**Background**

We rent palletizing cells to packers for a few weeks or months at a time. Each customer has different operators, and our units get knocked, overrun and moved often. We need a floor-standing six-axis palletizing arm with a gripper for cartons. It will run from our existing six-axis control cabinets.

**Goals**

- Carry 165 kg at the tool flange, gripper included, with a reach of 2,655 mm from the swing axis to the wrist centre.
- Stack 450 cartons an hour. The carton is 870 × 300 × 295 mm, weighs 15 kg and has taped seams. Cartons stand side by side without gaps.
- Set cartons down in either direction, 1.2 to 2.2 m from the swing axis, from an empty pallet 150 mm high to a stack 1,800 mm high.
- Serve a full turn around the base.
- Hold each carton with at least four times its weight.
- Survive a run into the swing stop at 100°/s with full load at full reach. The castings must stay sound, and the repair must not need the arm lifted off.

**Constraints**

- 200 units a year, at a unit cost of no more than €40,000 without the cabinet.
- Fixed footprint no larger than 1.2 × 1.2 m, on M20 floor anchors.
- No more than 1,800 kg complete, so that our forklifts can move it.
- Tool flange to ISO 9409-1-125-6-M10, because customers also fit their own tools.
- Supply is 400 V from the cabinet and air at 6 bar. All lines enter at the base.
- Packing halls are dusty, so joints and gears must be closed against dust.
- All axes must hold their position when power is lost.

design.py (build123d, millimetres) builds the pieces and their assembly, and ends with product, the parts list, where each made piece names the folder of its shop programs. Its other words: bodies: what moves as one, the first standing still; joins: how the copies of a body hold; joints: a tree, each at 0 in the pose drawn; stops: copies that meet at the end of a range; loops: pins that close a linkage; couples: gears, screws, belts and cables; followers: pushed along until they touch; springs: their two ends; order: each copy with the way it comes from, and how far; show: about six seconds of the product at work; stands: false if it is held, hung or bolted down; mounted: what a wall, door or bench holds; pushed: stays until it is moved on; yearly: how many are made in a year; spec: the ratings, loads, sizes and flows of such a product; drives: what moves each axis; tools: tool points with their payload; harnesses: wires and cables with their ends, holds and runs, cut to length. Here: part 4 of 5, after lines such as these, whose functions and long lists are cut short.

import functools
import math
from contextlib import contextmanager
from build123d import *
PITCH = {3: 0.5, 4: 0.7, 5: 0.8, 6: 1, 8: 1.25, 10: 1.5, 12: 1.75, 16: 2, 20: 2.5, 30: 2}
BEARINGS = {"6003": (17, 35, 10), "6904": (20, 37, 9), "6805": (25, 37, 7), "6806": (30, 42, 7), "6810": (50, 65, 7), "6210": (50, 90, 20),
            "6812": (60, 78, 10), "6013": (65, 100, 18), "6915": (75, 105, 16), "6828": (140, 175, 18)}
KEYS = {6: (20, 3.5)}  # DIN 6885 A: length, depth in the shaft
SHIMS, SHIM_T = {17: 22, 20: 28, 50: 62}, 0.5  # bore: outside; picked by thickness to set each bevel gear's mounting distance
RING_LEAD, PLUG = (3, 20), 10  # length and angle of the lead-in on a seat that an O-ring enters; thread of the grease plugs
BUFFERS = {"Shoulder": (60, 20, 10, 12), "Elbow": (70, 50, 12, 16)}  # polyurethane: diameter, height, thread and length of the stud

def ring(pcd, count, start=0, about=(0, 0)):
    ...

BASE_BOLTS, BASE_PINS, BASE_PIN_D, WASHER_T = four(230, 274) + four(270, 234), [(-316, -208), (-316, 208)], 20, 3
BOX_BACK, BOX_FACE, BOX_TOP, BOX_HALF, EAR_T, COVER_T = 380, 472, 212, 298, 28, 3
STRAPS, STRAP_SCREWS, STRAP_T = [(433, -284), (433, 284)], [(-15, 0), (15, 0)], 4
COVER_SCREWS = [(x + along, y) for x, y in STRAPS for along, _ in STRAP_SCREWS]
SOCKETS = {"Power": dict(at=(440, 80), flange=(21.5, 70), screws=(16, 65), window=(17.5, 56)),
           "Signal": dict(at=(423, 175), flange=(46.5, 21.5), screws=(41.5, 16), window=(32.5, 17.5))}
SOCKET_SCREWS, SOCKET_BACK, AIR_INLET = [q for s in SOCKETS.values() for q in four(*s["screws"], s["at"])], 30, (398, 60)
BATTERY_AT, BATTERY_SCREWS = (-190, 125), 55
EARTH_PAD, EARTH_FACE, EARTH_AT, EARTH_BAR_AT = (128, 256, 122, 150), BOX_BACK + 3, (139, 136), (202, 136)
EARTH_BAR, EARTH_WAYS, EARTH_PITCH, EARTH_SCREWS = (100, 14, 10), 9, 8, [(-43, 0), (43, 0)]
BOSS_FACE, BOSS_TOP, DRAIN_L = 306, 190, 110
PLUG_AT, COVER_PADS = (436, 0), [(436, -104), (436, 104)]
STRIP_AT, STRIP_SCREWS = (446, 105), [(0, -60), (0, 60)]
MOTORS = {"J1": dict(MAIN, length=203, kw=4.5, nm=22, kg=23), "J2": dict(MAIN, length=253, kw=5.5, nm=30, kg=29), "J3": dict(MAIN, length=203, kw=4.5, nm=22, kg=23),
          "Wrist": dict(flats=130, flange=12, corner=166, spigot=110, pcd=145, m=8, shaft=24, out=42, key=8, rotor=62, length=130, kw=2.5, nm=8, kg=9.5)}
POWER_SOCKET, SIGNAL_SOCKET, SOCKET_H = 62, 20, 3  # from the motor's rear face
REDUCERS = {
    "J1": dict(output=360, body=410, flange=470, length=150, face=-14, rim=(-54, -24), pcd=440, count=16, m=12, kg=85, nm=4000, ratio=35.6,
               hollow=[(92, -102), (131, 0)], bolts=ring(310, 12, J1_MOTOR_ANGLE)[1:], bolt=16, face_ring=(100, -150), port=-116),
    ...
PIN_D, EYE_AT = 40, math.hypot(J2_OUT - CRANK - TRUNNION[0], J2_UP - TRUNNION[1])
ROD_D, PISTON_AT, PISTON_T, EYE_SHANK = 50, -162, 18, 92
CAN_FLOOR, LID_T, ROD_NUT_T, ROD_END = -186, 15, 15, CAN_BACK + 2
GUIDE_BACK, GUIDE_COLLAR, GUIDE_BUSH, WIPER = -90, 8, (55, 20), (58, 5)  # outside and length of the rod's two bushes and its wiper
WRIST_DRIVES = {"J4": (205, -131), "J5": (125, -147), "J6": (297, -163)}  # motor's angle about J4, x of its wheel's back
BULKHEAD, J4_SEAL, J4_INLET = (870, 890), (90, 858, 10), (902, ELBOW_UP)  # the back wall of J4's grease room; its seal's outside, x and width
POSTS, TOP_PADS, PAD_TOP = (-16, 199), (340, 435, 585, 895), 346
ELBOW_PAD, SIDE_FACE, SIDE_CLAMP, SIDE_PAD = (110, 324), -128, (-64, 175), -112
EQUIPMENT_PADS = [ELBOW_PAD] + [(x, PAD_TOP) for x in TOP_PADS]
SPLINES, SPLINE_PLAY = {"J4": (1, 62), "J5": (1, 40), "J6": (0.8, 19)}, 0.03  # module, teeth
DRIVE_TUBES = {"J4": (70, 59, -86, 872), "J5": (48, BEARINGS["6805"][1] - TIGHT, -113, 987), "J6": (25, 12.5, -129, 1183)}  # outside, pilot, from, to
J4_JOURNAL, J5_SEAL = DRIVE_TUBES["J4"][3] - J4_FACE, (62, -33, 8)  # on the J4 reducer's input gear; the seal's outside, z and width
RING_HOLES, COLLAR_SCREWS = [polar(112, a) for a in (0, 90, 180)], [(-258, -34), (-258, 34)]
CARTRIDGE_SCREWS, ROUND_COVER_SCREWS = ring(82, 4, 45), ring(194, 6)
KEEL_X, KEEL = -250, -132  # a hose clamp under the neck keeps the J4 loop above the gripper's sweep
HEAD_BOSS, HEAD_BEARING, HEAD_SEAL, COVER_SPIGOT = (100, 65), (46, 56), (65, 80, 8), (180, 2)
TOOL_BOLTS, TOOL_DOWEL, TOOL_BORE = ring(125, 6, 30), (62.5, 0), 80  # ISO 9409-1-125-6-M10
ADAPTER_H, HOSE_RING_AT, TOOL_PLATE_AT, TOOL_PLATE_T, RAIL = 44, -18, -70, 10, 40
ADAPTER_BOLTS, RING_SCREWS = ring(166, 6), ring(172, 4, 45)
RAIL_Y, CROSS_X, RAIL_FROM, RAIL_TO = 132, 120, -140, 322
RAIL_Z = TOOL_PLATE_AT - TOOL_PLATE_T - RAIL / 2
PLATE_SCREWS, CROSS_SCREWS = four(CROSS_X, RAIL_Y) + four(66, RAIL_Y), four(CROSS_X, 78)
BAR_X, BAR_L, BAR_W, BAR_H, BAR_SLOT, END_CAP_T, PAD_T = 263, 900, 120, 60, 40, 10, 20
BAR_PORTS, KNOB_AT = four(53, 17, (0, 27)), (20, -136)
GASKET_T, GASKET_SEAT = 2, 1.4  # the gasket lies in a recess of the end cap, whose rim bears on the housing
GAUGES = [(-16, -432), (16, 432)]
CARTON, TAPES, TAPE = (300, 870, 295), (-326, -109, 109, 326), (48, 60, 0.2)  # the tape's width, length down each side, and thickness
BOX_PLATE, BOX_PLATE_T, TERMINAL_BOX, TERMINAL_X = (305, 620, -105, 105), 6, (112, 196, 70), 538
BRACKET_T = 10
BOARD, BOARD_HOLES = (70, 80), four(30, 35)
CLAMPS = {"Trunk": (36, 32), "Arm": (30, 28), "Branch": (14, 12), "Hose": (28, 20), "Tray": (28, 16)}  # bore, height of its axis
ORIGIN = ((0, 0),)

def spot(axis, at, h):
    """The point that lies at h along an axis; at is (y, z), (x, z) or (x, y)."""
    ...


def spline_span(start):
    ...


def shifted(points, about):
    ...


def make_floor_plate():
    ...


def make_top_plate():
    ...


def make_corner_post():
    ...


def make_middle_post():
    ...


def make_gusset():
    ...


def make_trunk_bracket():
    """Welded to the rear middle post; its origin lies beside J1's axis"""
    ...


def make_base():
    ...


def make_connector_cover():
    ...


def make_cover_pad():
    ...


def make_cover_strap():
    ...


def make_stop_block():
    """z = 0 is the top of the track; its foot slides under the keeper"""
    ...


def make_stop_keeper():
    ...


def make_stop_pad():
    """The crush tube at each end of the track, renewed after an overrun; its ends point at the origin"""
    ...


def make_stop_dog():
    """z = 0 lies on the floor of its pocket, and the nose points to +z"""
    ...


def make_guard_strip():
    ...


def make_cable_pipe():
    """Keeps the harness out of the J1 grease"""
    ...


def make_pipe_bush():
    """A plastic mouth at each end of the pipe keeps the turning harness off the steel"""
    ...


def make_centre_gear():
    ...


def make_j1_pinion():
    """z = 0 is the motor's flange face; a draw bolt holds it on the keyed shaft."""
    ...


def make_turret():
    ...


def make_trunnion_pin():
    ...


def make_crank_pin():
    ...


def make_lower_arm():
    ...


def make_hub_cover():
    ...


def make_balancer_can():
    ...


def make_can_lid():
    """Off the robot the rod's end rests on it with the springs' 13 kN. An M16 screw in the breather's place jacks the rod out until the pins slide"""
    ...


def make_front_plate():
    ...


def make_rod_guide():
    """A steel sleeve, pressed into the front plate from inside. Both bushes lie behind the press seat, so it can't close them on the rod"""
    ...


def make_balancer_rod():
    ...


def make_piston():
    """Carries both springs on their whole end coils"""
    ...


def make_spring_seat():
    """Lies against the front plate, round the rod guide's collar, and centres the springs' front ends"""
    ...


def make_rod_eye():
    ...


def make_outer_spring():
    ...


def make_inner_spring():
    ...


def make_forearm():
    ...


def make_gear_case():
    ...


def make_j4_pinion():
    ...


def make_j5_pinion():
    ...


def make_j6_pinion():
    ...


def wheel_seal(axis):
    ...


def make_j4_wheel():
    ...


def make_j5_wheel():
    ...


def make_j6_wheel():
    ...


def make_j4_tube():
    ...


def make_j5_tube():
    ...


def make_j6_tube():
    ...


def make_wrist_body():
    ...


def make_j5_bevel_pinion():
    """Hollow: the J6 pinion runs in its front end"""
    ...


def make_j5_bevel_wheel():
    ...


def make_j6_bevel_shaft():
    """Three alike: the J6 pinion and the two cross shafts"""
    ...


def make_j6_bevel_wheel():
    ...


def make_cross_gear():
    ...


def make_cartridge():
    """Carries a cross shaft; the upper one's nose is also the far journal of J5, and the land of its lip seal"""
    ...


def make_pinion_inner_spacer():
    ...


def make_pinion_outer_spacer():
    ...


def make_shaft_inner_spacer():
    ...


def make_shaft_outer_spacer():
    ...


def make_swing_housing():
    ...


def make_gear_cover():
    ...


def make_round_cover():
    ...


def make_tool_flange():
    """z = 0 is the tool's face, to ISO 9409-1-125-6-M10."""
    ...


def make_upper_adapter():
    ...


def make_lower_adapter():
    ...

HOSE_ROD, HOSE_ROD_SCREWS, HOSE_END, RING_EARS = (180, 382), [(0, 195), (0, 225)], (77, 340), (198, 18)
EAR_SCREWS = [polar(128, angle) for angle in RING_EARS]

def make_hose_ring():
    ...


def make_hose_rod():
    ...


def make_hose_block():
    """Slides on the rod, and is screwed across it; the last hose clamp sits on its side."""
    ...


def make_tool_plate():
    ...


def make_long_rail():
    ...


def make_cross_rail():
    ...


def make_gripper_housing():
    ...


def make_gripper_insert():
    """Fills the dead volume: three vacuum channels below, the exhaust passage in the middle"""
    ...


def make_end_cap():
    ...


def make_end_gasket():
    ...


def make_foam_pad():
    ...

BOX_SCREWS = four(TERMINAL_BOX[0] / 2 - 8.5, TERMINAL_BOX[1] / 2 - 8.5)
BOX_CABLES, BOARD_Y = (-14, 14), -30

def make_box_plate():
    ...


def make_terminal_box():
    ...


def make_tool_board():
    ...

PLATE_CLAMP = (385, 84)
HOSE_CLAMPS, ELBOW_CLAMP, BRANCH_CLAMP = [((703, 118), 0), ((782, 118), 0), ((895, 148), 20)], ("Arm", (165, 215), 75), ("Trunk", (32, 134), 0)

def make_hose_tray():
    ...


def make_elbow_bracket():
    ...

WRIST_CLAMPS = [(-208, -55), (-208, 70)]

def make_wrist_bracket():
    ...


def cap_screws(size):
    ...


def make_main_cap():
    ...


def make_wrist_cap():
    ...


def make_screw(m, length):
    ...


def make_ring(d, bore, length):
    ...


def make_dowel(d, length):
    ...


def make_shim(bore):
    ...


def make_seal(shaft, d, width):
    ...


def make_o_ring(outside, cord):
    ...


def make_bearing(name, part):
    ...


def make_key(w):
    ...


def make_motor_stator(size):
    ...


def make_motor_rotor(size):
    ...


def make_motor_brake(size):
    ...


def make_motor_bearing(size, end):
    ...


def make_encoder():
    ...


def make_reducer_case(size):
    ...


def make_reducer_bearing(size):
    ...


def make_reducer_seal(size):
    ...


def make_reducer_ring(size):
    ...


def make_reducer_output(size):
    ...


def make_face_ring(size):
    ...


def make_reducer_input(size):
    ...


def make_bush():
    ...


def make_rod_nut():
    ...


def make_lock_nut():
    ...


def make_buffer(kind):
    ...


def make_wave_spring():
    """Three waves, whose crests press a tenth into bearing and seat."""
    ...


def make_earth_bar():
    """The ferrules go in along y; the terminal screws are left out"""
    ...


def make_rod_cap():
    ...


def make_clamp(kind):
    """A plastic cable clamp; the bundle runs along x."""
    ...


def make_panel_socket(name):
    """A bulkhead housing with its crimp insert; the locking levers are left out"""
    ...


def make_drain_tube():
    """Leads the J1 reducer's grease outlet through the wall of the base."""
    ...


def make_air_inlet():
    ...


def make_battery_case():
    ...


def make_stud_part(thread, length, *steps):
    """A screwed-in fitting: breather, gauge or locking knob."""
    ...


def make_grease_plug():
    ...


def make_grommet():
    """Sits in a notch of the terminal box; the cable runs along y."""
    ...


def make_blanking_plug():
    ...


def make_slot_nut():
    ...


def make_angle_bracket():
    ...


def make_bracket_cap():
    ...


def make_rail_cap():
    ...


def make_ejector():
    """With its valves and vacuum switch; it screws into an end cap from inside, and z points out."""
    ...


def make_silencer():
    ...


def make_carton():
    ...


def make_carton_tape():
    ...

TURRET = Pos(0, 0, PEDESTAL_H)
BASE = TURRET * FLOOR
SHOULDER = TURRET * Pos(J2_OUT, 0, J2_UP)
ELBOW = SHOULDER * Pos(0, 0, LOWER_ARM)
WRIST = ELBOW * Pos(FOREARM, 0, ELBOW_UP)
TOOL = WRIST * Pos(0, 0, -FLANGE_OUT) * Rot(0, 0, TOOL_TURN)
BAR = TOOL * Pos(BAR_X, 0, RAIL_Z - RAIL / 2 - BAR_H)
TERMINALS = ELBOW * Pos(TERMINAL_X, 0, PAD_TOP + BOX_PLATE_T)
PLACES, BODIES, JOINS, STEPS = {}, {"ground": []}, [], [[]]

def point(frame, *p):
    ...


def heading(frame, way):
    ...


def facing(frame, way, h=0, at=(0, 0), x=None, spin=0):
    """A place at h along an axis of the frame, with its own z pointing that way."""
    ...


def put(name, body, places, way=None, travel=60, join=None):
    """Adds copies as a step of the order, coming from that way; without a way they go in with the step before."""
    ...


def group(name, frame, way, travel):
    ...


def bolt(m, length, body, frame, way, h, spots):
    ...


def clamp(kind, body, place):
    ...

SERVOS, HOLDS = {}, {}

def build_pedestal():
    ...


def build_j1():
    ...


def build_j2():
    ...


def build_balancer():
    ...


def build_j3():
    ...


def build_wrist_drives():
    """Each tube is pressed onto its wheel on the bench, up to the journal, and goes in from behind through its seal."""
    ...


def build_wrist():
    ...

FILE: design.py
def build_tool():
    under, top = RAIL_Z - RAIL / 2, RAIL_Z + RAIL / 2
    upright = [facing(TOOL, "+z", under, (BAR_X + x, y + s * RAIL / 2), way) for y in (-RAIL_Y, RAIL_Y) for s, way in ((-1, "-y"), (1, "+y")) for x in (-BAR_SLOT, BAR_SLOT)]
    lying = [facing(TOOL, way, s * (RAIL_Y - RAIL / 2), (CROSS_X + RAIL / 2, RAIL_Z), "+x") for s, way in ((-1, "+y"), (1, "-y"))]
    put("Dowel", "tool", facing(TOOL, "-z", 12, TOOL_DOWEL), "+z", 30, ("Tool flange-1", "press"))
    with group("adapter", TOOL, "-z", 40):
        adapter = put("Upper adapter", "tool", TOOL)
        put("Dowel", "tool", facing(TOOL, "-z", 12 - ADAPTER_H, TOOL_DOWEL), "+z", 30, (adapter, "press"))
        put("Hose ring", "tool", TOOL * Pos(0, 0, HOSE_RING_AT), "+z")
        bolt(6, 16, "tool", TOOL, "+z", HOSE_RING_AT + 6, RING_SCREWS)
        bolt(6, 12, "tool", TOOL, "+z", HOSE_RING_AT + 6, EAR_SCREWS)
    bolt(10, 30, "tool", TOOL, "-z", -18, TOOL_BOLTS)
    put("Lower adapter", "tool", TOOL, "-z")
    with group("frame", TOOL, "-z", 40):
        put("Long rail", "tool", [facing(TOOL, "+x", RAIL_FROM, (y, RAIL_Z)) for y in (-RAIL_Y, RAIL_Y)])
        nuts = [facing(TOOL, "+z", top, at) for at in PLATE_SCREWS] + [p * Pos(20, 0, 0) for p in lying] + [facing(p, "+x", 0, (0, 20)) for p in upright]
        put("Slot nut", "tool", nuts, "+x", 480)
        with group("cross rails", TOOL, "+z", 50):
            put("Cross rail", "tool", [facing(TOOL, "+y", RAIL / 2 - RAIL_Y, (x, RAIL_Z)) for x in (-CROSS_X, CROSS_X)])
            put("Slot nut", "tool", [facing(TOOL, "+z", top, at, "+y") for at in CROSS_SCREWS] + [facing(p, "+x", 0, (0, 20), "+z") for p in lying], "+x", 240)
        put("Tool plate", "tool", TOOL * Pos(0, 0, top), "+z")
        bolt(8, 20, "tool", TOOL, "+z", TOOL_PLATE_AT, PLATE_SCREWS + CROSS_SCREWS)
        put("Lock knob", "tool", facing(TOOL, "+z", TOOL_PLATE_AT, KNOB_AT), "+z", 20)
        for k, y in enumerate((-RAIL_Y, RAIL_Y)):
            for way, x in (("+x", RAIL_TO), ("-x", RAIL_FROM)):
                put("Rail cap", "tool", facing(TOOL, way, x, (y, RAIL_Z)), "+z", 20, (f"Long rail-{k + 1}", "press"))
    bolt(10, 55, "tool", TOOL, "-z", top, ADAPTER_BOLTS)
    with group("bar", TOOL, "-z", 60):
        housing = put("Gripper housing", "tool", BAR)
        put("Slot nut", "tool", [p * Pos(20, 0, 0) for p in upright], "+x", 660)
        put("Gripper insert", "tool", BAR, "-y", BAR_L, (housing, "glue"))
        near, far = facing(BAR, "-y", -BAR_L / 2), facing(BAR, "+y", BAR_L / 2, x="-x")
        put("End gasket", "tool", near * Pos(0, 0, GASKET_SEAT - GASKET_T), "+z", 20)
        put("End cap", "tool", near, "+z")
        with group("ejector", far, "+z", 180):
            put("End cap", "tool", far)
            put("End gasket", "tool", far * Pos(0, 0, GASKET_SEAT - GASKET_T), "-z", 20)
            put("Ejector", "tool", far * Pos(0, 27) * Rot(0, 0, 180), "-z", 50)
            put("Ejector ring", "tool", far * Pos(0, 27, -156))
        for end in (near, far):
            bolt(5, 16, "tool", end, "+z", END_CAP_T - 5, BAR_PORTS)
        put("Silencer", "tool", near * Pos(0, 27, END_CAP_T), "+z", 20)
        put("Vacuum gauge", "tool", [facing(BAR, "+z", BAR_H, at) for at in GAUGES], "+z", 20)
        pad = put("Foam pad", "tool", BAR * Pos(0, 0, -PAD_T), "-z", 20, (housing, "glue"))
    for place in lying + upright:
        bracket = put("Angle bracket", "tool", place, (1, 0, 1), 10)
        bolt(8, 16, "tool", place, "+z", 5, [(20, 0)])
        bolt(8, 16, "tool", place, "+x", 5, [(0, 20)])
        put("Bracket cap", "tool", place, (1, 0, 1), 10, (bracket, "press"))
    # 66 cups of 20 mm hold 830 N at -0.4 bar, 5.6 times the carton's weight; it squeezes the pad by a quarter, and rides with the tool
    with group("carton", BAR, "-z", 20):
        carton = put("Carton", "tool", BAR * Pos(0, 0, -0.75 * PAD_T))
        put("Carton tape", "tool", [BAR * Pos(0, y, -0.75 * PAD_T) for y in TAPES], "+z", 70, (carton, "glue"))


def build_dress():
    top = ELBOW * Pos(0, 0, PAD_TOP)
    low = ELBOW * Pos(0, 0, ELBOW_PAD[1])
    with group("elbow bracket", low, "+z", 80):
        put("Elbow bracket", "forearm", low)
        for name, (kind, at, turn) in (("elbow", ELBOW_CLAMP), ("branch", BRANCH_CLAMP)):
            HOLDS[name] = clamp(kind, "forearm", facing(low, "-z", 0, at, spin=-turn))
    with group("box plate", top, "+z", 60):
        put("Box plate", "forearm", top)
        HOLDS["plate"] = clamp("Branch", "forearm", facing(top, "-z", 0, PLATE_CLAMP))
    put("Hose tray", "forearm", top, "+z")
    for x, z in EQUIPMENT_PADS:
        t = BOX_PLATE_T if x in TOP_PADS[:3] else BRACKET_T
        bolt(6, t + 10, "forearm", ELBOW, "+z", z + t, [(x, y) for y in (-22, 22)])
    HOLDS["side"] = clamp("Trunk", "forearm", facing(ELBOW, "-y", SIDE_PAD, SIDE_CLAMP, "+z"))
    for k, (at, turn) in enumerate(HOSE_CLAMPS):
        HOLDS[f"tray{k + 1}"] = clamp("Tray", "forearm", facing(top, "+z", BRACKET_T, at, spin=turn))
    side = facing(WRIST, "-y", -100)
    put("Wrist bracket", "wrist", side, "+z")
    bolt(6, 20, "wrist", side, "+z", BRACKET_T, COLLAR_SCREWS)
    for k, at in enumerate(WRIST_CLAMPS):
        HOLDS[f"collar{k + 1}"] = clamp("Tray", "wrist", facing(side, "+z", BRACKET_T, at, spin=90))
    HOLDS["keel"] = clamp("Tray", "wrist", facing(WRIST, "-z", KEEL, (KEEL_X, 0), "+y"))
    rod = TOOL * Pos(0, 0, HOSE_RING_AT + 14)
    put("Hose rod", "tool", rod, "+z", 20)
    bolt(6, 20, "tool", TOOL, "-z", HOSE_RING_AT, HOSE_ROD_SCREWS)
    block = rod * Pos(0, HOSE_END[1])
    put("Hose block", "tool", block, "+y", 70)
    bolt(6, 40, "tool", block, "+z", 20, ORIGIN)
    put("Rod cap", "tool", facing(rod, "+y", HOSE_ROD[1]), "+z", 20, ("Hose rod-1", "press"))
    HOLDS["flange"] = clamp("Hose", "tool", facing(block, "+x", HOSE_END[0] - CLAMPS["Hose"][1], x="-z"))
    put("Board spacer", "forearm", [facing(TERMINALS, "+z", 0, at) for at in shifted(BOARD_HOLES, (0, BOARD_Y))], "+z", 10)
    put("Tool board", "forearm", TERMINALS * Pos(0, BOARD_Y, 6), "+z", 20)
    for name, x in zip(("grommet in", "grommet out"), BOX_CABLES):
        place = TERMINALS * Pos(x, TERMINAL_BOX[1] / 2 - 1.75)
        HOLDS[name] = {"by": put("Grommet", "forearm", place, "+z", 20), "at": point(place, 0, 0, 12), "along": heading(place, "+y")}
    bolt(3, 12, "forearm", TERMINALS, "+z", 7.6, shifted(BOARD_HOLES, (0, BOARD_Y)))
    put("Terminal box", "forearm", TERMINALS, "+z", 80)
    bolt(4, 10, "forearm", TERMINALS, "+z", 4, BOX_SCREWS)
    put("Guard strip", "ground", facing(BASE, "-y", -BOX_HALF, STRIP_AT), "+z")
    bolt(6, 16, "ground", BASE, "-y", -BOX_HALF - 6, shifted(STRIP_SCREWS, STRIP_AT))
    with group("connector cover", BASE, "+x", 110):
        cover = put("Connector cover", "ground", BASE)
        put("Cover pad", "ground", [facing(BASE, "+z", BOX_TOP + COVER_T, at) for at in COVER_PADS], "+z", 20, (cover, "weld"))
    put("Cover strap", "ground", [facing(BASE, "+z", BOX_TOP + COVER_T, at) for at in STRAPS], "+z", 20)
    bolt(6, 16, "ground", BASE, "+z", BOX_TOP + COVER_T + STRAP_T, COVER_SCREWS)
    put("Blanking plug", "ground", facing(BASE, "+z", BOX_TOP + COVER_T, PLUG_AT), "+z", 20, (cover, "snap"))


for build in (build_pedestal, build_j1, build_j2, build_balancer, build_j3, build_wrist_drives, build_wrist, build_tool, build_dress):
    build()


def copies(name, piece):
    return [Part(piece.wrapped.Moved(place.wrapped)) for place in PLACES[name]]


if __name__ == "__main__":
    assembly = Compound(children=[
        *copies("Floor plate", make_floor_plate()),  # Floor plate
        *copies("Corner post", make_corner_post()),  # Corner post
        *copies("Middle post", make_middle_post()),  # Middle post
        *copies("Top plate", make_top_plate()),  # Top plate
        *copies("Gusset", make_gusset()),  # Gusset
        *copies("Trunk bracket", make_trunk_bracket()),  # Trunk bracket
        *copies("Base", make_base()),  # Base
        *copies("Base dowel", make_dowel(BASE_PIN_D, 45)),  # Base dowel
        *copies("Base washer", make_ring(37, 21, WASHER_T)),  # Base washer
        *copies("Stop pad", make_stop_pad()),  # Stop pad
        *copies("Stop block", make_stop_block()),  # Stop block
        *copies("Stop keeper", make_stop_keeper()),  # Stop keeper
        *copies("Stop dog", make_stop_dog()),  # Stop dog
        *copies("J1 reducer case", make_reducer_case("J1")),  # J1 reducer case
        *copies("J1 reducer bearing", make_reducer_bearing("J1")),  # J1 reducer bearing
        *copies("J1 reducer seal", make_reducer_seal("J1")),  # J1 reducer seal
        *copies("J1 reducer output", make_reducer_output("J1")),  # J1 reducer output
        *copies("J1 reducer input", make_reducer_input("J1")),  # J1 reducer input
        *copies("J1 face ring", make_face_ring("J1")),  # J1 face ring
        *copies("J1 spigot ring", make_o_ring(REDUCERS["J1"]["output"], 2)),  # J1 spigot ring
        *copies("Drain tube", make_drain_tube()),  # Drain tube
        *copies("Centre gear", make_centre_gear()),  # Centre gear
        *copies("Bearing 6828 inner", make_bearing("6828", "inner")),  # Bearing 6828 inner
        *copies("Bearing 6828 outer", make_bearing("6828", "outer")),  # Bearing 6828 outer
        *copies("Turret", make_turret()),  # Turret
        *copies("Pipe seal", make_seal(90, 110, 8)),  # Pipe seal
        *copies("Cable pipe", make_cable_pipe()),  # Cable pipe
        *copies("Pipe bush", make_pipe_bush()),  # Pipe bush
        *copies("Trunk clamp", make_clamp("Trunk")),  # Trunk clamp
        *copies("Power socket", make_panel_socket("Power")),  # Power socket
        *copies("Signal socket", make_panel_socket("Signal")),  # Signal socket
        *copies("Air inlet", make_air_inlet()),  # Air inlet
        *copies("Battery case", make_battery_case()),  # Battery case
        *copies("Earth bar", make_earth_bar()),  # Earth bar
        *copies("Earth screw", make_screw(6, 12)),  # Earth screw
        *copies("Breather", make_stud_part(16, 12, (22, 4))),  # Breather
        *copies("Grease plug", make_grease_plug()),  # Grease plug
        *copies("Arm clamp", make_clamp("Arm")),  # Arm clamp
        *copies("J1 motor stator", make_motor_stator("J1")),  # J1 motor stator
        *copies("J1 motor rotor", make_motor_rotor("J1")),  # J1 motor rotor
        *copies("J1 motor front bearing", make_motor_bearing("J1", "front")),  # J1 motor front bearing
        *copies("J1 motor rear bearing", make_motor_bearing("J1", "rear")),  # J1 motor rear bearing
        *copies("J1 motor brake", make_motor_brake("J1")),  # J1 motor brake
        *copies("J1 motor encoder", make_encoder()),  # J1 motor encoder
        *copies("Encoder cap", make_main_cap()),  # Encoder cap
        *copies("J1 pinion", make_j1_pinion()),  # J1 pinion
        *copies("Stop buffer", make_buffer("Shoulder")),  # Stop buffer
        *copies("Arm reducer case", make_reducer_case("Arm")),  # Arm reducer case
        *copies("Arm reducer bearing", make_reducer_bearing("Arm")),  # Arm reducer bearing
        *copies("Arm reducer seal", make_reducer_seal("Arm")),  # Arm reducer seal
        *copies("Arm reducer output", make_reducer_output("Arm")),  # Arm reducer output
        *copies("Arm reducer ring", make_reducer_ring("Arm")),  # Arm reducer ring
        *copies("Arm face ring", make_face_ring("Arm")),  # Arm face ring
        *copies("J2 motor stator", make_motor_stator("J2")),  # J2 motor stator
        *copies("J2 motor rotor", make_motor_rotor("J2")),  # J2 motor rotor
        *copies("J2 motor front bearing", make_motor_bearing("J2", "front")),  # J2 motor front bearing
        *copies("J2 motor rear bearing", make_motor_bearing("J2", "rear")),  # J2 motor rear bearing
        *copies("J2 motor brake", make_motor_brake("J2")),  # J2 motor brake
        *copies("J2 motor encoder", make_encoder()),  # J2 motor encoder
        *copies("Arm reducer input", make_reducer_input("Arm")),  # Arm reducer input
        *copies("Lower arm", make_lower_arm()),  # Lower arm
        *copies("Hub cover", make_hub_cover()),  # Hub cover
        *copies("Balancer can", make_balancer_can()),  # Balancer can
        *copies("Flanged bush", make_bush()),  # Flanged bush
        *copies("Balancer rod", make_balancer_rod()),  # Balancer rod
        *copies("Piston", make_piston()),  # Piston
        *copies("Rod nut", make_rod_nut()),  # Rod nut
        *copies("Outer spring", make_outer_spring()),  # Outer spring
        *copies("Inner spring", make_inner_spring()),  # Inner spring
        *copies("Spring seat", make_spring_seat()),  # Spring seat
        *copies("Front plate", make_front_plate()),  # Front plate
        *copies("Rod guide", make_rod_guide()),  # Rod guide
        *copies("Guide bush", make_ring(GUIDE_BUSH[0], ROD_D + 0.02, GUIDE_BUSH[1])),  # Guide bush
        *copies("Rod wiper", make_seal(ROD_D, *WIPER)),  # Rod wiper
        *copies("Rod eye", make_rod_eye()),  # Rod eye
        *copies("Can lid", make_can_lid()),  # Can lid
        *copies("Trunnion pin", make_trunnion_pin()),  # Trunnion pin
        *copies("Crank pin", make_crank_pin()),  # Crank pin
        *copies("Forearm", make_forearm()),  # Forearm
        *copies("Elbow buffer", make_buffer("Elbow")),  # Elbow buffer
        *copies("J3 motor stator", make_motor_stator("J3")),  # J3 motor stator
        *copies("J3 motor rotor", make_motor_rotor("J3")),  # J3 motor rotor
        *copies("J3 motor front bearing", make_motor_bearing("J3", "front")),  # J3 motor front bearing
        *copies("J3 motor rear bearing", make_motor_bearing("J3", "rear")),  # J3 motor rear bearing
        *copies("J3 motor brake", make_motor_brake("J3")),  # J3 motor brake
        *copies("J3 motor encoder", make_encoder()),  # J3 motor encoder
        *copies("J3 encoder cap", make_main_cap()),  # J3 encoder cap
        *copies("J4 wheel", make_j4_wheel()),  # J4 wheel
        *copies("J4 wheel seal", make_seal(*wheel_seal("J4"))),  # J4 wheel seal
        *copies("Bearing 6915 inner", make_bearing("6915", "inner")),  # Bearing 6915 inner
        *copies("Bearing 6915 outer", make_bearing("6915", "outer")),  # Bearing 6915 outer
        *copies("Bearing 6013 inner", make_bearing("6013", "inner")),  # Bearing 6013 inner
        *copies("Bearing 6013 outer", make_bearing("6013", "outer")),  # Bearing 6013 outer
        *copies("Key 6x6", make_key(6)),  # Key 6x6
        *copies("J5 wheel", make_j5_wheel()),  # J5 wheel
        *copies("J5 wheel seal", make_seal(*wheel_seal("J5"))),  # J5 wheel seal
        *copies("Bearing 6810 inner", make_bearing("6810", "inner")),  # Bearing 6810 inner
        *copies("Bearing 6810 outer", make_bearing("6810", "outer")),  # Bearing 6810 outer
        *copies("J6 wheel", make_j6_wheel()),  # J6 wheel
        *copies("J6 wheel seal", make_seal(*wheel_seal("J6"))),  # J6 wheel seal
        *copies("Bearing 6806 inner", make_bearing("6806", "inner")),  # Bearing 6806 inner
        *copies("Bearing 6806 outer", make_bearing("6806", "outer")),  # Bearing 6806 outer
        *copies("Bearing 6904 inner", make_bearing("6904", "inner")),  # Bearing 6904 inner
        *copies("Bearing 6904 outer", make_bearing("6904", "outer")),  # Bearing 6904 outer
        *copies("Gear case", make_gear_case()),  # Gear case
        *copies("Wave spring", make_wave_spring()),  # Wave spring
        *copies("Wrist motor stator", make_motor_stator("Wrist")),  # Wrist motor stator
        *copies("Wrist motor rotor", make_motor_rotor("Wrist")),  # Wrist motor rotor
        *copies("Wrist motor front bearing", make_motor_bearing("Wrist", "front")),  # Wrist motor front bearing
        *copies("Wrist motor rear bearing", make_motor_bearing("Wrist", "rear")),  # Wrist motor rear bearing
        *copies("Wrist motor brake", make_motor_brake("Wrist")),  # Wrist motor brake
        *copies("Wrist motor encoder", make_encoder()),  # Wrist motor encoder
        *copies("Wrist encoder cap", make_wrist_cap()),  # Wrist encoder cap
        *copies("J4 pinion", make_j4_pinion()),  # J4 pinion
        *copies("J5 pinion", make_j5_pinion()),  # J5 pinion
        *copies("J6 pinion", make_j6_pinion()),  # J6 pinion
        *copies("J6 tube", make_j6_tube()),  # J6 tube
        *copies("J5 tube", make_j5_tube()),  # J5 tube
        *copies("J4 tube", make_j4_tube()),  # J4 tube
        *copies("J4 reducer input", make_reducer_input("J4")),  # J4 reducer input
        *copies("J4 tube seal", make_seal(DRIVE_TUBES["J4"][0], J4_SEAL[0], J4_SEAL[2])),  # J4 tube seal
        *copies("J5 tube seal", make_seal(DRIVE_TUBES["J5"][0], J5_SEAL[0], J5_SEAL[2])),  # J5 tube seal
        *copies("Bearing 6805 inner", make_bearing("6805", "inner")),  # Bearing 6805 inner
        *copies("Bearing 6805 outer", make_bearing("6805", "outer")),  # Bearing 6805 outer
        *copies("Wrist body", make_wrist_body()),  # Wrist body
        *copies("Bearing 6812 inner", make_bearing("6812", "inner")),  # Bearing 6812 inner
        *copies("Bearing 6812 outer", make_bearing("6812", "outer")),  # Bearing 6812 outer
        *copies("Head seal", make_seal(*HEAD_SEAL)),  # Head seal
        *copies("J5 bevel pinion", make_j5_bevel_pinion()),  # J5 bevel pinion
        *copies("Bearing 6210 inner", make_bearing("6210", "inner")),  # Bearing 6210 inner
        *copies("Bearing 6210 outer", make_bearing("6210", "outer")),  # Bearing 6210 outer
        *copies("Pinion inner spacer", make_pinion_inner_spacer()),  # Pinion inner spacer
        *copies("Pinion outer spacer", make_pinion_outer_spacer()),  # Pinion outer spacer
        *copies("Lock nut", make_lock_nut()),  # Lock nut
        *copies("Shim 17", make_shim(17)),  # Shim 17
        *copies("Shim 20", make_shim(20)),  # Shim 20
        *copies("Shim 50", make_shim(50)),  # Shim 50
        *copies("J6 bevel shaft", make_j6_bevel_shaft()),  # J6 bevel shaft
        *copies("Bearing 6003 inner", make_bearing("6003", "inner")),  # Bearing 6003 inner
        *copies("Bearing 6003 outer", make_bearing("6003", "outer")),  # Bearing 6003 outer
        *copies("Shaft inner spacer", make_shaft_inner_spacer()),  # Shaft inner spacer
        *copies("Shaft outer spacer", make_shaft_outer_spacer()),  # Shaft outer spacer
        *copies("J4 reducer case", make_reducer_case("J4")),  # J4 reducer case
        *copies("J4 reducer bearing", make_reducer_bearing("J4")),  # J4 reducer bearing
        *copies("J4 reducer seal", make_reducer_seal("J4")),  # J4 reducer seal
        *copies("J4 reducer output", make_reducer_output("J4")),  # J4 reducer output
        *copies("J4 reducer ring", make_reducer_ring("J4")),  # J4 reducer ring
        *copies("J4 face ring", make_face_ring("J4")),  # J4 face ring
        *copies("Swing housing", make_swing_housing()),  # Swing housing
        *copies("J5 reducer case", make_reducer_case("J5")),  # J5 reducer case
        *copies("J5 reducer bearing", make_reducer_bearing("J5")),  # J5 reducer bearing
        *copies("J5 reducer seal", make_reducer_seal("J5")),  # J5 reducer seal
        *copies("J5 reducer output", make_reducer_output("J5")),  # J5 reducer output
        *copies("J5 face ring", make_face_ring("J5")),  # J5 face ring
        *copies("J5 reducer input", make_reducer_input("J5")),  # J5 reducer input
        *copies("J5 bevel wheel", make_j5_bevel_wheel()),  # J5 bevel wheel
        *copies("J5 reducer end bearing", make_ring(32, 25.06, 4)),  # J5 reducer end bearing
        *copies("Round cover", make_round_cover()),  # Round cover
        *copies("Cartridge", make_cartridge()),  # Cartridge
        *copies("Cross gear", make_cross_gear()),  # Cross gear
        *copies("End washer", make_ring(24, 6.4, 3)),  # End washer
        *copies("Gear cover", make_gear_cover()),  # Gear cover
        *copies("J6 reducer case", make_reducer_case("J6")),  # J6 reducer case
        *copies("J6 reducer bearing", make_reducer_bearing("J6")),  # J6 reducer bearing
        *copies("J6 reducer seal", make_reducer_seal("J6")),  # J6 reducer seal
        *copies("J6 reducer output", make_reducer_output("J6")),  # J6 reducer output
        *copies("J6 reducer ring", make_reducer_ring("J6")),  # J6 reducer ring
        *copies("J6 reducer input", make_reducer_input("J6")),  # J6 reducer input
        *copies("J6 bevel wheel", make_j6_bevel_wheel()),  # J6 bevel wheel
        *copies("Tool flange", make_tool_flange()),  # Tool flange
        *copies("Flange dowel", make_dowel(6, 16)),  # Flange dowel
        *copies("Upper adapter", make_upper_adapter()),  # Upper adapter
        *copies("Dowel", make_dowel(10, 24)),  # Dowel
        *copies("Hose ring", make_hose_ring()),  # Hose ring
        *copies("Lower adapter", make_lower_adapter()),  # Lower adapter
        *copies("Long rail", make_long_rail()),  # Long rail
        *copies("Slot nut", make_slot_nut()),  # Slot nut
        *copies("Cross rail", make_cross_rail()),  # Cross rail
        *copies("Tool plate", make_tool_plate()),  # Tool plate
        *copies("Lock knob", make_stud_part(8, 9, (13, 16), (28, 30))),  # Lock knob
        *copies("Rail cap", make_rail_cap()),  # Rail cap
        *copies("Gripper housing", make_gripper_housing()),  # Gripper housing
        *copies("Gripper insert", make_gripper_insert()),  # Gripper insert
        *copies("End gasket", make_end_gasket()),  # End gasket
        *copies("End cap", make_end_cap()),  # End cap
        *copies("Ejector", make_ejector()),  # Ejector
        *copies("Ejector ring", make_o_ring(20, 1.5)),  # Ejector ring
        *copies("Silencer", make_silencer()),  # Silencer
        *copies("Vacuum gauge", make_stud_part(10, 8, (38, 24), (18, 27))),  # Vacuum gauge
        *copies("Foam pad", make_foam_pad()),  # Foam pad
        *copies("Angle bracket", make_angle_bracket()),  # Angle bracket
        *copies("Bracket cap", make_bracket_cap()),  # Bracket cap
        *copies("Carton", make_carton()),  # Carton
        *copies("Carton tape", make_carton_tape()),  # Carton tape
        *copies("Elbow bracket", make_elbow_bracket()),  # Elbow bracket
        *copies("Box plate", make_box_plate()),  # Box plate
        *copies("Branch clamp", make_clamp("Branch")),  # Branch clamp
        *copies("Hose tray", make_hose_tray()),  # Hose tray
        *copies("Tray clamp", make_clamp("Tray")),  # Tray clamp
        *copies("Wrist bracket", make_wrist_bracket()),  # Wrist bracket
        *copies("Hose rod", make_hose_rod()),  # Hose rod
        *copies("Hose block", make_hose_block()),  # Hose block

        *copies("Rod cap", make_rod_cap()),  # Rod cap
        *copies("Hose clamp", make_clamp("Hose")),  # Hose clamp
        *copies("Board spacer", make_ring(6, 3.2, 6)),  # Board spacer
        *copies("Tool board", make_tool_board()),  # Tool board
        *copies("Grommet", make_grommet()),  # Grommet
        *copies("Terminal box", make_terminal_box()),  # Terminal box
        *copies("Guard strip", make_guard_strip()),  # Guard strip
        *copies("Connector cover", make_connector_cover()),  # Connector cover
        *copies("Cover pad", make_cover_pad()),  # Cover pad
        *copies("Cover strap", make_cover_strap()),  # Cover strap
        *copies("Blanking plug", make_blanking_plug()),  # Blanking plug
        *copies("Screw M3x12", make_screw(3, 12)),  # Screw M3x12
        *copies("Screw M4x10", make_screw(4, 10)),  # Screw M4x10
        *copies("Screw M4x12", make_screw(4, 12)),  # Screw M4x12
        *copies("Screw M4x16", make_screw(4, 16)),  # Screw M4x16
        *copies("Screw M5x16", make_screw(5, 16)),  # Screw M5x16
        *copies("Screw M6x12", make_screw(6, 12)),  # Screw M6x12
        *copies("Screw M6x16", make_screw(6, 16)),  # Screw M6x16
        *copies("Screw M6x20", make_screw(6, 20)),  # Screw M6x20
        *copies("Screw M6x25", make_screw(6, 25)),  # Screw M6x25
        *copies("Screw M6x35", make_screw(6, 35)),  # Screw M6x35
        *copies("Screw M6x40", make_screw(6, 40)),  # Screw M6x40
        *copies("Screw M6x45", make_screw(6, 45)),  # Screw M6x45
        *copies("Screw M6x50", make_screw(6, 50)),  # Screw M6x50
        *copies("Screw M6x55", make_screw(6, 55)),  # Screw M6x55
        *copies("Screw M8x16", make_screw(8, 16)),  # Screw M8x16
        *copies("Screw M8x20", make_screw(8, 20)),  # Screw M8x20
        *copies("Screw M8x25", make_screw(8, 25)),  # Screw M8x25
        *copies("Screw M8x30", make_screw(8, 30)),  # Screw M8x30
        *copies("Screw M10x30", make_screw(10, 30)),  # Screw M10x30
        *copies("Screw M10x50", make_screw(10, 50)),  # Screw M10x50
        *copies("Screw M10x55", make_screw(10, 55)),  # Screw M10x55
        *copies("Screw M10x60", make_screw(10, 60)),  # Screw M10x60
        *copies("Screw M10x75", make_screw(10, 75)),  # Screw M10x75
        *copies("Screw M10x100", make_screw(10, 100)),  # Screw M10x100
        *copies("Screw M10x110", make_screw(10, 110)),  # Screw M10x110
        *copies("Screw M12x25", make_screw(12, 25)),  # Screw M12x25
        *copies("Screw M12x40", make_screw(12, 40)),  # Screw M12x40
        *copies("Screw M12x45", make_screw(12, 45)),  # Screw M12x45
        *copies("Screw M12x50", make_screw(12, 50)),  # Screw M12x50
        *copies("Screw M16x60", make_screw(16, 60)),  # Screw M16x60
        *copies("Screw M16x180", make_screw(16, 180)),  # Screw M16x180
        *copies("Screw M20x50", make_screw(20, 50)),  # Screw M20x50
    ])

# ================================================================ product
YELLOW, GREY, LIGHT, WHITE, BLACK = "#e8c81e paint", "#55575f paint", "#c3c8cc paint", "#f0f0ee paint", "black paint"
STEEL, IRON, ALLOY, ALUMINIUM, PROFILE = "mild steel S235", "ductile iron", "alloy steel 42CrMo4", "aluminium 6061-T6", "aluminium 6063-T6"
MADE = [(STEEL, LIGHT, "Floor plate, Top plate, Corner post, Middle post, Gusset, Trunk bracket"), (IRON, GREY, "Base"), (STEEL, GREY, "Connector cover, Cover pad, Cover strap, Guard strip"),
        ("structural steel S355", GREY, "Stop keeper"), ("steel C45", "blackened steel", "Stop block"),
        (STEEL, "blackened steel", "Stop pad"), ("acetal (POM)", "black plastic", "Pipe bush"),
        (IRON, YELLOW, "Turret, Lower arm, Balancer can, Wrist body, Swing housing"), ("aluminium A356", YELLOW, "Forearm"),
        (ALUMINIUM, YELLOW, "Gear case, Gear cover, Round cover, Elbow bracket"), (STEEL, YELLOW, "Hub cover, Can lid, Front plate"),
        (ALLOY, YELLOW, "Trunnion pin, Crank pin, Rod eye"), (ALLOY, "chrome", "Balancer rod"), (ALLOY, "blackened steel", "Tool flange, Stop dog"),
        (ALLOY, "steel", "Centre gear, J1 pinion, J4 pinion, J5 pinion, J6 pinion, J4 wheel, J5 wheel, J6 wheel, Cross gear"),
        (ALLOY, "steel", "J5 bevel pinion, J5 bevel wheel, J6 bevel shaft, J6 bevel wheel, J4 tube, J5 tube, J6 tube"),
        ("steel C45", "steel", "Piston, Spring seat, Rod guide, Cartridge, Cable pipe, Pinion inner spacer, Pinion outer spacer, Shaft inner spacer, Shaft outer spacer"),
        ("spring steel", "steel", "Outer spring, Inner spring"), (ALUMINIUM, BLACK, "Upper adapter, Lower adapter, Hose block"),
        (ALUMINIUM, "aluminium", "Box plate, Hose ring, Hose rod, Hose tray, Wrist bracket"), (ALUMINIUM, WHITE, "Tool plate"),
        (PROFILE, WHITE, "Long rail, Cross rail, Gripper housing"), (ALUMINIUM, "#2c5a30 paint", "End cap"), ("PVC", "grey plastic", "Gripper insert"),
        ("foam", "#252525 foam", "Foam pad, End gasket"), ("ABS", "#e01010 plastic", "Encoder cap, Wrist encoder cap"), ("ABS", "#e6eaea plastic", "Terminal box"),
        ("FR4", "green plastic", "Tool board")]
PIECES = {name: {"folder": name.lower().replace(" ", "_"), "material": material, "finish": finish} for material, finish, names in MADE for name in names.split(", ")}
PIECES["J3 encoder cap"] = dict(PIECES["Encoder cap"], finish="#e8c81e plastic")


def threads(d, z0, z1, at=ORIGIN, male=False, pitch=None):
    return [{"male": male, "d": d, "pitch": pitch or PITCH[d], "from": [*p, z0], "to": [*p, z1]} for p in at]


def buy(name, what, finish="steel", grams=None, screwed=(), **more):
    PIECES[name] = {"bought": what, "finish": finish, **({"grams": round(grams)} if grams else {}), **({"threads": screwed} if screwed else {}), **more}


for name in PLACES:
    if name.startswith("Screw"):
        buy(name, "ISO4762 " + name[6:], "blackened steel")
    if name.startswith("Bearing"):
        size = name.split()[1]
        buy(name, "BEARING 6003" if size == "6003" else "sealed deep groove ball bearing {}-2RS, {} x {} x {}".format(size, *BEARINGS[size]))
for size, m in MOTORS.items():
    what = (f"{size} AC servo motor 400 V {m['kw']} kW, {m['nm']} N m continuous from standstill to {50 * int(191 * m['kw'] / m['nm'])} rpm, 4200 rpm at most, "
            "with 90 V spring brake, shaft seal and absolute encoder")
    buy(f"{size} motor stator", what, YELLOW if size == "J3" else BLACK, 700 * m["kg"], threads(4, -m["length"], 11 - m["length"], cap_screws(size)))
    buy(f"{size} motor rotor", what, "steel", 190 * m["kg"], threads(10, m["out"], m["out"] - 22) if size != "Wrist" else ())
    for part, share in (("front bearing", 18), ("rear bearing", 7), ("brake", 70), ("encoder", 15)):
        buy(f"{size} motor {part}", what, "steel", share * m["kg"])
for size, r in REDUCERS.items():
    what = f"{size} cycloidal reducer {r['ratio']}:1, {r['nm']} N m, with angular-contact main bearings and lip seal"
    output = threads(r["bolt"], 0, -r["thread"], r["bolts"]) if "thread" in r else threads(6, -r["length"], 13 - r["length"], ring(109, 4)) if size == "J1" else ()
    case = threads(4, -r["length"], 10 - r["length"], ROUND_COVER_SCREWS) if size == "J5" else []
    if "port" in r:
        case.append({"male": False, "d": PLUG, "pitch": PITCH[PLUG], "from": [0, r["body"] / 2, r["port"]], "to": [0, r["output"] / 2, r["port"]]})
    buy(f"{size} reducer case", what, BLACK, 330 * r["kg"], case)
    buy(f"{size} reducer output", what, "blackened steel", 583 * r["kg"], output + threads(PLUG, 0, -6) if size == "J6" else output)
    buy(f"{size} reducer input", what, "steel", 35 * r["kg"], threads(6, 9, -4, ring(115, 6)) if size == "J1" else ())
    buy(f"{size} reducer bearing", what, "steel", 25 * r["kg"])
    buy(f"{size} reducer seal", what, "black rubber", 2 * r["kg"], material="rubber NBR")
    if "o_ring" in r:
        buy(f"{size} reducer ring", what, "black rubber", material="rubber NBR")
    if "face_ring" in r:
        buy(f"{size} face ring", what, "black rubber", material="rubber NBR")
buy("J1 spigot ring", PIECES["J1 reducer case"]["bought"], "black rubber", material="rubber NBR")
buy("J5 reducer end bearing", PIECES["J5 reducer case"]["bought"], grams=8)
for kind, (bore, _) in CLAMPS.items():
    buy(f"{kind} clamp", f"split cable clamp {bore} mm", "#e8c81e plastic" if kind == "Arm" else "black plastic", material="PA6")
for w, (length, _) in KEYS.items():
    buy(f"Key {w}x{w}", f"parallel key DIN 6885 A {w}x{w}x{length}")
for bore, d in SHIMS.items():
    buy(f"Shim {bore}", f"ground shim ring {bore}x{d}, 0.3 to 0.7 thick in steps of 0.05")
buy("Earth screw", "ISO4762 M6x12", "zinc steel")
buy("Earth bar", f"brass earth bar with {EARTH_WAYS} screw terminals for 1 to 6 mm2", "brass", material="brass C360")
for name, sizes in {"Head seal": HEAD_SEAL, **{f"{axis} wheel seal": wheel_seal(axis) for axis in WRIST_DRIVES}}.items():
    buy(name, "shaft seal DIN 3760 {}x{}x{}".format(*sizes), "black rubber", material="rubber NBR" if name == "Head seal" else "rubber FKM")
buy("Wave spring", "bearing preload wave spring for a 37 bore, 4 free, 100 N at 2", material="spring steel", flexible=True)
buy("Pipe seal", "shaft seal DIN 3760 90x110x8", "black rubber", material="rubber NBR")
buy("J4 tube seal", "shaft seal DIN 3760 70x90x10", "black rubber", material="rubber FKM")
buy("J5 tube seal", "shaft seal DIN 3760 48x62x8", "black rubber", material="rubber FKM")
buy("Rod wiper", "metal-cased rod wiper 50x58x5", "black rubber", material="rubber NBR")
buy("Guide bush", "self-lubricating bronze bush 50x55x20, bore F7 when pressed in", "bronze", material="phosphor bronze")
buy("Flanged bush", "self-lubricating flanged bronze bush 40x48x20", "bronze", material="phosphor bronze")
buy("Rod nut", "thin prevailing-torque nut M30x2", screwed=threads(30, 0, ROD_NUT_T))
buy("Lock nut", "bearing lock nut KM10 M50x1.5", screwed=threads(50, 0, 11, pitch=1.5))
buy("End washer", "shaft end washer 6.4x24x3")
buy("Dowel", "ISO2338 10x24")
buy("Flange dowel", "ISO2338 6x16")
buy("Base dowel", "ISO2338 20x45")
buy("Base washer", "ISO7089 M20", "blackened steel")
for name, (d, h, m, stud) in zip(("Stop buffer", "Elbow buffer"), BUFFERS.values()):
    buy(name, f"polyurethane stop buffer {d}x{h}, 90 Shore A, with M{m} stud", "#e8c81e rubber", screwed=threads(m, 0, -stud, male=True), material="TPU")
buy("Drain tube", "grease extension tube M10 x 110", "zinc steel", screwed=threads(PLUG, 0, -10, male=True) + threads(PLUG, DRAIN_L, DRAIN_L - 11))
buy("Power socket", "heavy-duty bulkhead housing 24B with crimp insert Han 46 EE, 46 poles and earth, 500 V 16 A, 4 mm2", "aluminium", 420)
buy("Signal socket", "heavy-duty bulkhead housing 10B with crimp insert Han 42 DD, 42 poles and earth, 250 V 10 A", "aluminium", 240)
buy("Air inlet", "bulkhead push-in fitting M16 for 8 mm hose, 10 bar", "brass", screwed=threads(16, 0, -16, male=True))
buy("Battery case", "battery case with four D cells, 6 V, and a 0.5 A fuse in its plus lead", "black plastic", 680)
buy("Breather", "sintered breather plug M16", "brass", 25, threads(16, 0, -12, male=True))
buy("Blanking plug", "rubber blanking plug for a 44 mm hole", "#55575f rubber", material="rubber EPDM")
buy("Lock knob", "clamping knob M8", "#c81428 plastic", 30, threads(8, 0, -9, male=True))
buy("Slot nut", "slot nut 8 M8", "zinc steel", screwed=threads(8, -1, -11))
buy("Angle bracket", "profile angle bracket 40x40", "aluminium", material="aluminium A380")
buy("Bracket cap", "cover cap for angle bracket 40x40", "#8a8a8a plastic", material="PA6")
buy("Rod cap", "push-on end cap for 20 mm rod", "black rubber", material="rubber EPDM")
buy("Rail cap", "profile end cap 40x40", "black plastic", material="PA6")
buy("Ejector", "vacuum ejector 6 bar with 24 V suction and blow-off valves and vacuum switch", "aluminium", 380, threads(30, 0, END_CAP_T, male=True))
buy("Ejector ring", PIECES["Ejector"]["bought"], "black rubber", material="rubber NBR")
buy("Grommet", "slit cable grommet 5 to 6 mm with strain relief", "black rubber", material="rubber EPDM")
buy("Grease plug", "hexagon socket screw plug M10, coated with sealant", screwed=threads(PLUG, 0, -8, male=True))
buy("Silencer", "exhaust silencer M30x2", "white plastic", 50, threads(30, 0, 1 - END_CAP_T, male=True))
buy("Vacuum gauge", "vacuum gauge -1 bar M10", "white plastic", 40, threads(10, 0, -8, male=True))
buy("Board spacer", "spacer sleeve 3.2x6x6", "white plastic", material="PA6")
buy("Carton", "filled carton 870 x 300 x 295", "#b9948a paint", 15000, material="card", prop=True)
buy("Carton tape", "PVC packing tape 48 wide", "white plastic", material="PVC", prop=True)
PIECES["Rod eye"]["threads"] = [{"male": False, "d": 30, "pitch": 2, "from": [-EYE_SHANK, 0, 0], "to": [43 - EYE_SHANK, 0, 0]}]
PIECES["Balancer rod"]["threads"] = threads(30, round(EYE_AT) - EYE_SHANK + 5, round(EYE_AT) - EYE_SHANK + 40, male=True) + threads(30, ROD_END, PISTON_AT - PISTON_T, male=True)


def hinge(name, on, moves, frame, way, at=(0, 0), h=0, **more):
    return {"name": name, "type": "hinge", "on": on, "moves": moves, "at": point(frame, *spot(way[1], at, h)), "axis": heading(frame, way), **more}


def main_axis(name, *where, **more):
    return hinge(name, *where, after={other: 0 for other in RATINGS if other != name}, **more)


def shaft(name, on, *where):
    return hinge(name, on, name, *where)


def geared(follows, drive, ratio, *between):
    return {"follows": follows, "drive": drive, "ratio": ratio, "between": list(between)}


def reduced(follows, drive, size, ratio, copy=1):
    return dict(geared(follows, drive, ratio, f"{size} reducer input-{copy}", f"{size} reducer output-{copy}"), unit=True)


def splined(hub, shaft, axis, place, start):
    """One tooth of a stub, in its groove."""
    module, teeth = SPLINES[axis]
    return {"between": [hub, shaft], "type": "slot", "at": point(place, module * teeth / 2, 0, sum(spline_span(start)) / 2), "axis": heading(place, "+x"), "along": heading(place, "+z")}


RATIO = {size: r["ratio"] for size, r in REDUCERS.items()}
# The motors give that torque up to about half of the top speed; above it their power limits them, and the controller ramps accordingly.
# The balancer pulls 13 kN upright and 30 kN at full lean. With 165 kg on the flange that leaves J2 at most 4,250 N m to hold, and 4,850 at J5's rated moment.
# J1's drive could run at 130 degrees a second; the controller holds it to 110, so that the swing stop can take an overrun.
RATINGS = {"J1": (3200, 8000, 110), "J2": (4900, 12200, 110), "J3": (4140, 10300, 110), "J4": (940, 2300, 180), "J5": (940, 2300, 180), "J6": (490, 1200, 260)}
# one palletizing cycle: down to the infeed, lift, swing, set down on the pallet, return
CYCLE = [((0, 25, -20, 0, 45, 0), 1.2), ((0, 0, 0, 0, 0, 0), 1), ((90, -15, 0, 25, -15, 20), 1.3), ((180, 35, -15, 0, 50, 38), 1.5), ((0, 0, 0, 0, 0, 0), 2.6)]

# The controller has a cabinet of its own and is left out; its cables end at the base's two sockets.
#   400 V 3~ from its six-axis amplifier: J1 and J3 10 A on 2.5 mm2, J2 12 A on 4 mm2, J4 to J6 5.5 A on 1 mm2, each with its earth core
#   Protective earth on both sockets' leading earth contacts, to the earth bar in the base, and from there to the frame and to each motor plug's earth contact
#   90 V DC from its six brake outputs: 0.4 A each, in the motor's M23 plug; the brakes close without it
#   5 V, 0.3 A for each absolute encoder, with a serial pair, in a cable whose screen joins the plug's shell to a pole of its own; the base's 6 V battery keeps their counts
#   24 V DC, 0.5 A from its I/O unit through the tool board: suction valve, blow-off valve and vacuum switch
#   6 bar from the plant through the air inlet to the ejector
#   The stop buttons on cabinet, pendant and fence open the amplifier's contactors and the brake supply.
def motor_plugs(axis, power_exit=None, signal_exit=None):
    """The two plugs of a motor; an angled one has its exit, in the motor's frame."""
    stator, back, size = SERVOS[axis]
    mouth = MOTORS[size]["flats"] / 2 + SOCKET_H
    return {f"{axis} {name}": {"on": stator, "by": by, "at": point(back, mouth, 0, z), "out": heading(back, "+x"), "keyed": "branch length",
                               **({"exit": heading(back, way)} if way else {})}
            for name, by, z, way in (("power", "M23 6", POWER_SOCKET, power_exit), ("encoder", "M12 8", SIGNAL_SOCKET, signal_exit))}


def end(on, by, frame, at, out, **more):
    return {"on": on, "by": by, "at": point(frame, *at), "out": heading(frame, out), **more}


def breakout(frame, at, along):
    return {"at": point(frame, *at), "along": heading(frame, along)}


def run(start, length, finish, frame=None, *points, cover=None):
    via = [start, length, *[point(frame, *p) for p in points], finish]
    return {"via": via, "cover": cover} if cover else via


def motor_wires(k, axis):
    size, amps = ("1 mm2", 5.5) if SERVOS[axis][2] == "Wrist" else ("4 mm2", 12) if axis == "J2" else ("2.5 mm2", 10)
    cores = [("U", 1, size, "brown", amps), ("V", 2, size, "black", amps), ("W", 6, size, "grey", amps),  # as on the usual M23 insert, 5 poles and earth
             ("BRAKE+", 4, "0.5 mm2", "red", 0.4), ("BRAKE-", 5, "0.5 mm2", "blue", 0.4)]
    return [*[[f"{axis}_{net}", f"power.{5 * k + pole}", f"{axis} power.{pin}", f"{mm2} {colour} flex 600 V", load] for pole, (net, pin, mm2, colour, load) in enumerate(cores, 1)],
            ["PE", f"earth bar.{k + 4}", f"{axis} power.PE", f"{size} green-yellow flex 600 V"]]


ENCODER_LINES = (("5V", "red", 0.3), ("0V", "black", 0.3), ("DATA+", "green", 0.02), ("DATA-", "yellow", 0.02))
BATTERY_LINES = (("BATTERY+", "pink", "plus"), ("BATTERY-", "grey", "minus"))


def encoder_cable(k, axis):
    lines = [(f"{axis}_{net}", colour, amps) for net, colour, amps in ENCODER_LINES] + [(net, colour, 0.001) for net, colour, _ in BATTERY_LINES]
    return {"kind": "6x0.25 screened torsion robot cable, twisted pairs", "d": 6.1, "from": "jackets", "to": f"{axis} encoder",
            "cores": [*[[net, str(7 * k + pin), str(pin), colour, amps] for pin, (net, colour, amps) in enumerate(lines, 1)], [f"{axis}_SCREEN", str(7 * k + 7), "shell", "bare", 0]]}


def encoder_cores(k, axis):
    """Behind the jacket's end four cores and the screen's sleeved drain wire go on to the signal socket, and two cores to the battery's splices."""
    return [*[[f"{axis}_{net}", f"signal.{4 * k + pin}", f"jackets.{7 * k + pin}", f"0.25 mm2 {colour}", amps] for pin, (net, colour, amps) in enumerate(ENCODER_LINES, 1)],
            *[[net, f"{splice}.1", f"jackets.{7 * k + pin}", f"0.25 mm2 {colour}", 0.001] for pin, (net, colour, splice) in enumerate(BATTERY_LINES, 5)],
            [f"{axis}_SCREEN", f"signal.{25 + k}", f"jackets.{7 * k + 7}", "0.25 mm2 white"]]


def tool_cable(start, first, finish, plus):
    lines = ((plus, "brown"), ("SUCK", "white"), ("GND", "blue"), ("VACUUM", "black"), ("BLOW", "grey"))  # pins and colours of M12, A-coded
    return {"kind": "5x0.34 robot cable", "d": 5.6, "from": start, "to": finish,
            "cores": [[net, str(first + k), str(1 + k), colour, 0.25] for k, (net, colour) in enumerate(lines)]}


HARNESSES = [{
    "name": "Arm", "after": "Screw M3x12-1",
    "ends": {
        # the trunk is fed down the J1 pipe with bare crimp contacts, which then go into the inserts
        **{name.lower(): end("Base-1", f"heavy-duty {poles}", BASE, spot("y", SOCKETS[name]["at"], BOX_HALF - SOCKET_BACK), "-y", drawn=f"{name} socket-1",
                             amps=amps, mm2=mm2, fitted_in_place=True) for name, poles, amps, mm2 in (("Power", 46, 16, 4), ("Signal", 42, 10, 2.5))},
        "jackets": {"by": "strip", **breakout(BASE, (423, 225, 175), "-y")},
        **{splice: {"by": "splice", **breakout(BASE, (440, y, 150), "-y")} for (*_, splice), y in zip(BATTERY_LINES, (90, -20))},
        "air": end("Air inlet-1", "fitting", BASE, spot("y", AIR_INLET, BOX_HALF - 42), "-y"),
        "earth": end("Earth screw-1", "ring M6", BASE, spot("x", EARTH_AT, EARTH_FACE), "-z", row=heading(BASE, "+x")),
        "earth bar": end("Earth bar-1", "ferrule", BASE, spot("x", (EARTH_BAR_AT[0], EARTH_BAR_AT[1] - EARTH_BAR[1] / 2), EARTH_FACE + EARTH_BAR[2] / 2), "-z",
                         row=heading(BASE, "+y"), pitch=EARTH_PITCH),
        "battery": end("Battery case-1", "lead", BASE, (BOX_BACK + 60, BATTERY_AT[0] + 38, BATTERY_AT[1]), "+y"),
        **motor_plugs("J1", "+z", (0, 0.6, 0.8)), **motor_plugs("J2", "+z", (0, 0.6, 0.8)), **motor_plugs("J3", "+y", "+y"),
        **motor_plugs("J4", "+z", (0, 0.6, 0.8)), **motor_plugs("J5"), **motor_plugs("J6"),
        "box in": {"board": "Tool board-1", "ref": "J1", "keyed": "coding pin"}, "box out": {"board": "Tool board-1", "ref": "J2", "keyed": "coding pin"},
        "valves": end("Ejector-1", "M12 5", BAR, (0, BAR_L / 2 + 42, 27), "+y", exit=heading(BAR, "-x")),
        "ejector": end("Ejector-1", "fitting", BAR, (-15, BAR_L / 2 + 30, 27), "-x")},
    "holds": {
        **HOLDS, "panel": breakout(BASE, (440, 150, 72), (0, -1, -0.3)), "J1 fork": breakout(TURRET, (10, 5, 470), (0, -0.6, 0.8)),
        "J2 fork": breakout(TURRET, (262, -125, 452), "-y"), "J3 fork": breakout(ELBOW, (-70, -146, 128), "-z"),
        "J4 fork": breakout(ELBOW, (-150, -105, 62), "-x"), "rear fork": breakout(ELBOW, (-170, 85, 365), "-x"),
        "tool fork": breakout(TOOL, (145, 470, -150), (0.8, 0.6, 0))},
    "runs": [
        run("power", 120, "panel", cover="sleeve"), run("signal", 43, "jackets"), run("jackets", 145, "panel"),
        run("air", 130, "panel"), run("earth bar", 100, "panel"), run("earth bar", 85, "earth"),
        run("jackets", 140, "plus"), run("plus", 110, "minus"), run("minus", 135, "battery"),
        run("panel", 113, "base", cover="sleeve"),
        run("base", 660, "down leg", BASE, (330, -50, 50), (235, -40, 45), (175, -10, -50), cover="sleeve"),
        run("down leg", 300, "up leg", BASE, (85, 0, -440), cover="sleeve"),
        # clamped with J1 at mid travel; the greased wires lie loose in a braid, and 690 mm of them stand on the axis: 260 degrees a metre
        run("up leg", 950, "turret1", BASE, (0, 0, -100), (0, 0, 140), (0, 0, 290), cover="braid"),
        run("turret1", 132, "turret2", cover="sleeve"),
        run("turret1", 315, "J1 fork", TURRET, (85, 165, 430), (25, 160, 445), (10, 70, 445), cover="sleeve"),
        run("J1 fork", 130, "J1 power", cover="sleeve"), run("J1 fork", 185, "J1 encoder"),
        run("turret1", 395, "J2 fork", TURRET, (140, 135, 400), (195, 70, 400), (245, -40, 440), cover="sleeve"),
        run("J2 fork", 155, "J2 power", cover="sleeve"), run("J2 fork", 205, "J2 encoder"),
        run("turret2", 650, "arm1", TURRET, (235, 310, 450), (310, 340, 640), cover="sleeve"),
        run("arm1", 655, "arm2", SHOULDER, (58, 272, 415), (60, 238, 545), (60, 272, 675), cover="sleeve"),
        run("arm2", 655, "elbow", ELBOW, (90, 350, -20), (170, 350, 220), cover="sleeve"),
        run("elbow", 183, "branch", ELBOW, (130, 148, 296), cover="sleeve"),
        run("branch", 460, "side", ELBOW, (-38, 113, 305), (-63, 10, 344), (-64, -95, 305), cover="conduit 26"),
        run("side", 48, "J3 fork", cover="sleeve"), run("J3 fork", 140, "J3 power", cover="sleeve"), run("J3 fork", 150, "J3 encoder"),
        run("J3 fork", 120, "J4 fork", cover="sleeve"), run("J4 fork", 90, "J4 power", cover="sleeve"), run("J4 fork", 150, "J4 encoder"),
        run("branch", 232, "rear fork", ELBOW, (-60, 125, 345), cover="sleeve"),
        run("rear fork", 110, "J5 power", cover="sleeve"), run("rear fork", 160, "J5 encoder"),
        run("rear fork", 150, "J6 power", cover="sleeve"), run("rear fork", 195, "J6 encoder"),
        run("elbow", 325, "plate", ELBOW, (175, 130, 300), (270, 90, 325), cover="sleeve"),
        run("plate", 235, "grommet in", ELBOW, (440, 115, 330), (490, 165, 350), (524, 125, 364)), run("grommet in", 79, "box in"),
        run("plate", 340, "tray1", ELBOW, (540, 110, 328), (630, 120, 350)), run("box out", 79, "grommet out"),
        run("grommet out", 195, "tray1", ELBOW, (556, 125, 364), (600, 145, 374)),
        run("tray1", 79, "tray2", cover="conduit 20"), run("tray2", 118, "tray3", cover="conduit 20"),
        run("tray3", 1100, "keel", WRIST, (-290, 210, 130), (-250, 340, 20), (-250, 280, -130), (-250, 120, -160), cover="conduit 20"),
        run("keel", 190, "collar1", WRIST, (-228, -88, -128), cover="conduit 20"),
        run("collar1", 125, "collar2", cover="conduit 20"),
        run("collar2", 1360, "flange", WRIST, (-180, -140, 250), (-20, -150, 360), (220, -50, 310), (330, 130, 100), (280, 215, -130), cover="conduit 20"),
        run("flange", 250, "tool fork", TOOL, (88, 385, -115)), run("tool fork", 125, "valves"), run("tool fork", 108, "ejector")],
    "wires": [*[wire for k, axis in enumerate(RATINGS) for wire in motor_wires(k, axis)],
              *[["PE", f"earth bar.{way}", to, f"{mm2} mm2 green-yellow flex"] for way, (to, mm2) in enumerate((("earth.1", 4), ("power.PE", 4), ("signal.PE", 2.5)), 1)],
              *[core for k, axis in enumerate(RATINGS) for core in encoder_cores(k, axis)],
              *[[net, f"battery.{pin}", f"{splice}.1", f"0.5 mm2 {colour}", 0.01] for pin, (net, colour, splice) in enumerate(BATTERY_LINES, 1)]],
    "cables": [*[encoder_cable(k, axis) for k, axis in enumerate(RATINGS)], tool_cable("signal", 31, "box in", "+24V"), tool_cable("box out", 1, "valves", "+24V_TOOL"),
               {"kind": "black PU hose 8x6", "d": 8, "from": "air", "to": "ejector"}]}]
product = {
    "name": "Six-axis palletizing arm with vacuum bar gripper",
    "yearly": 200,
    "pieces": PIECES,
    "bodies": BODIES,
    "joins": JOINS,
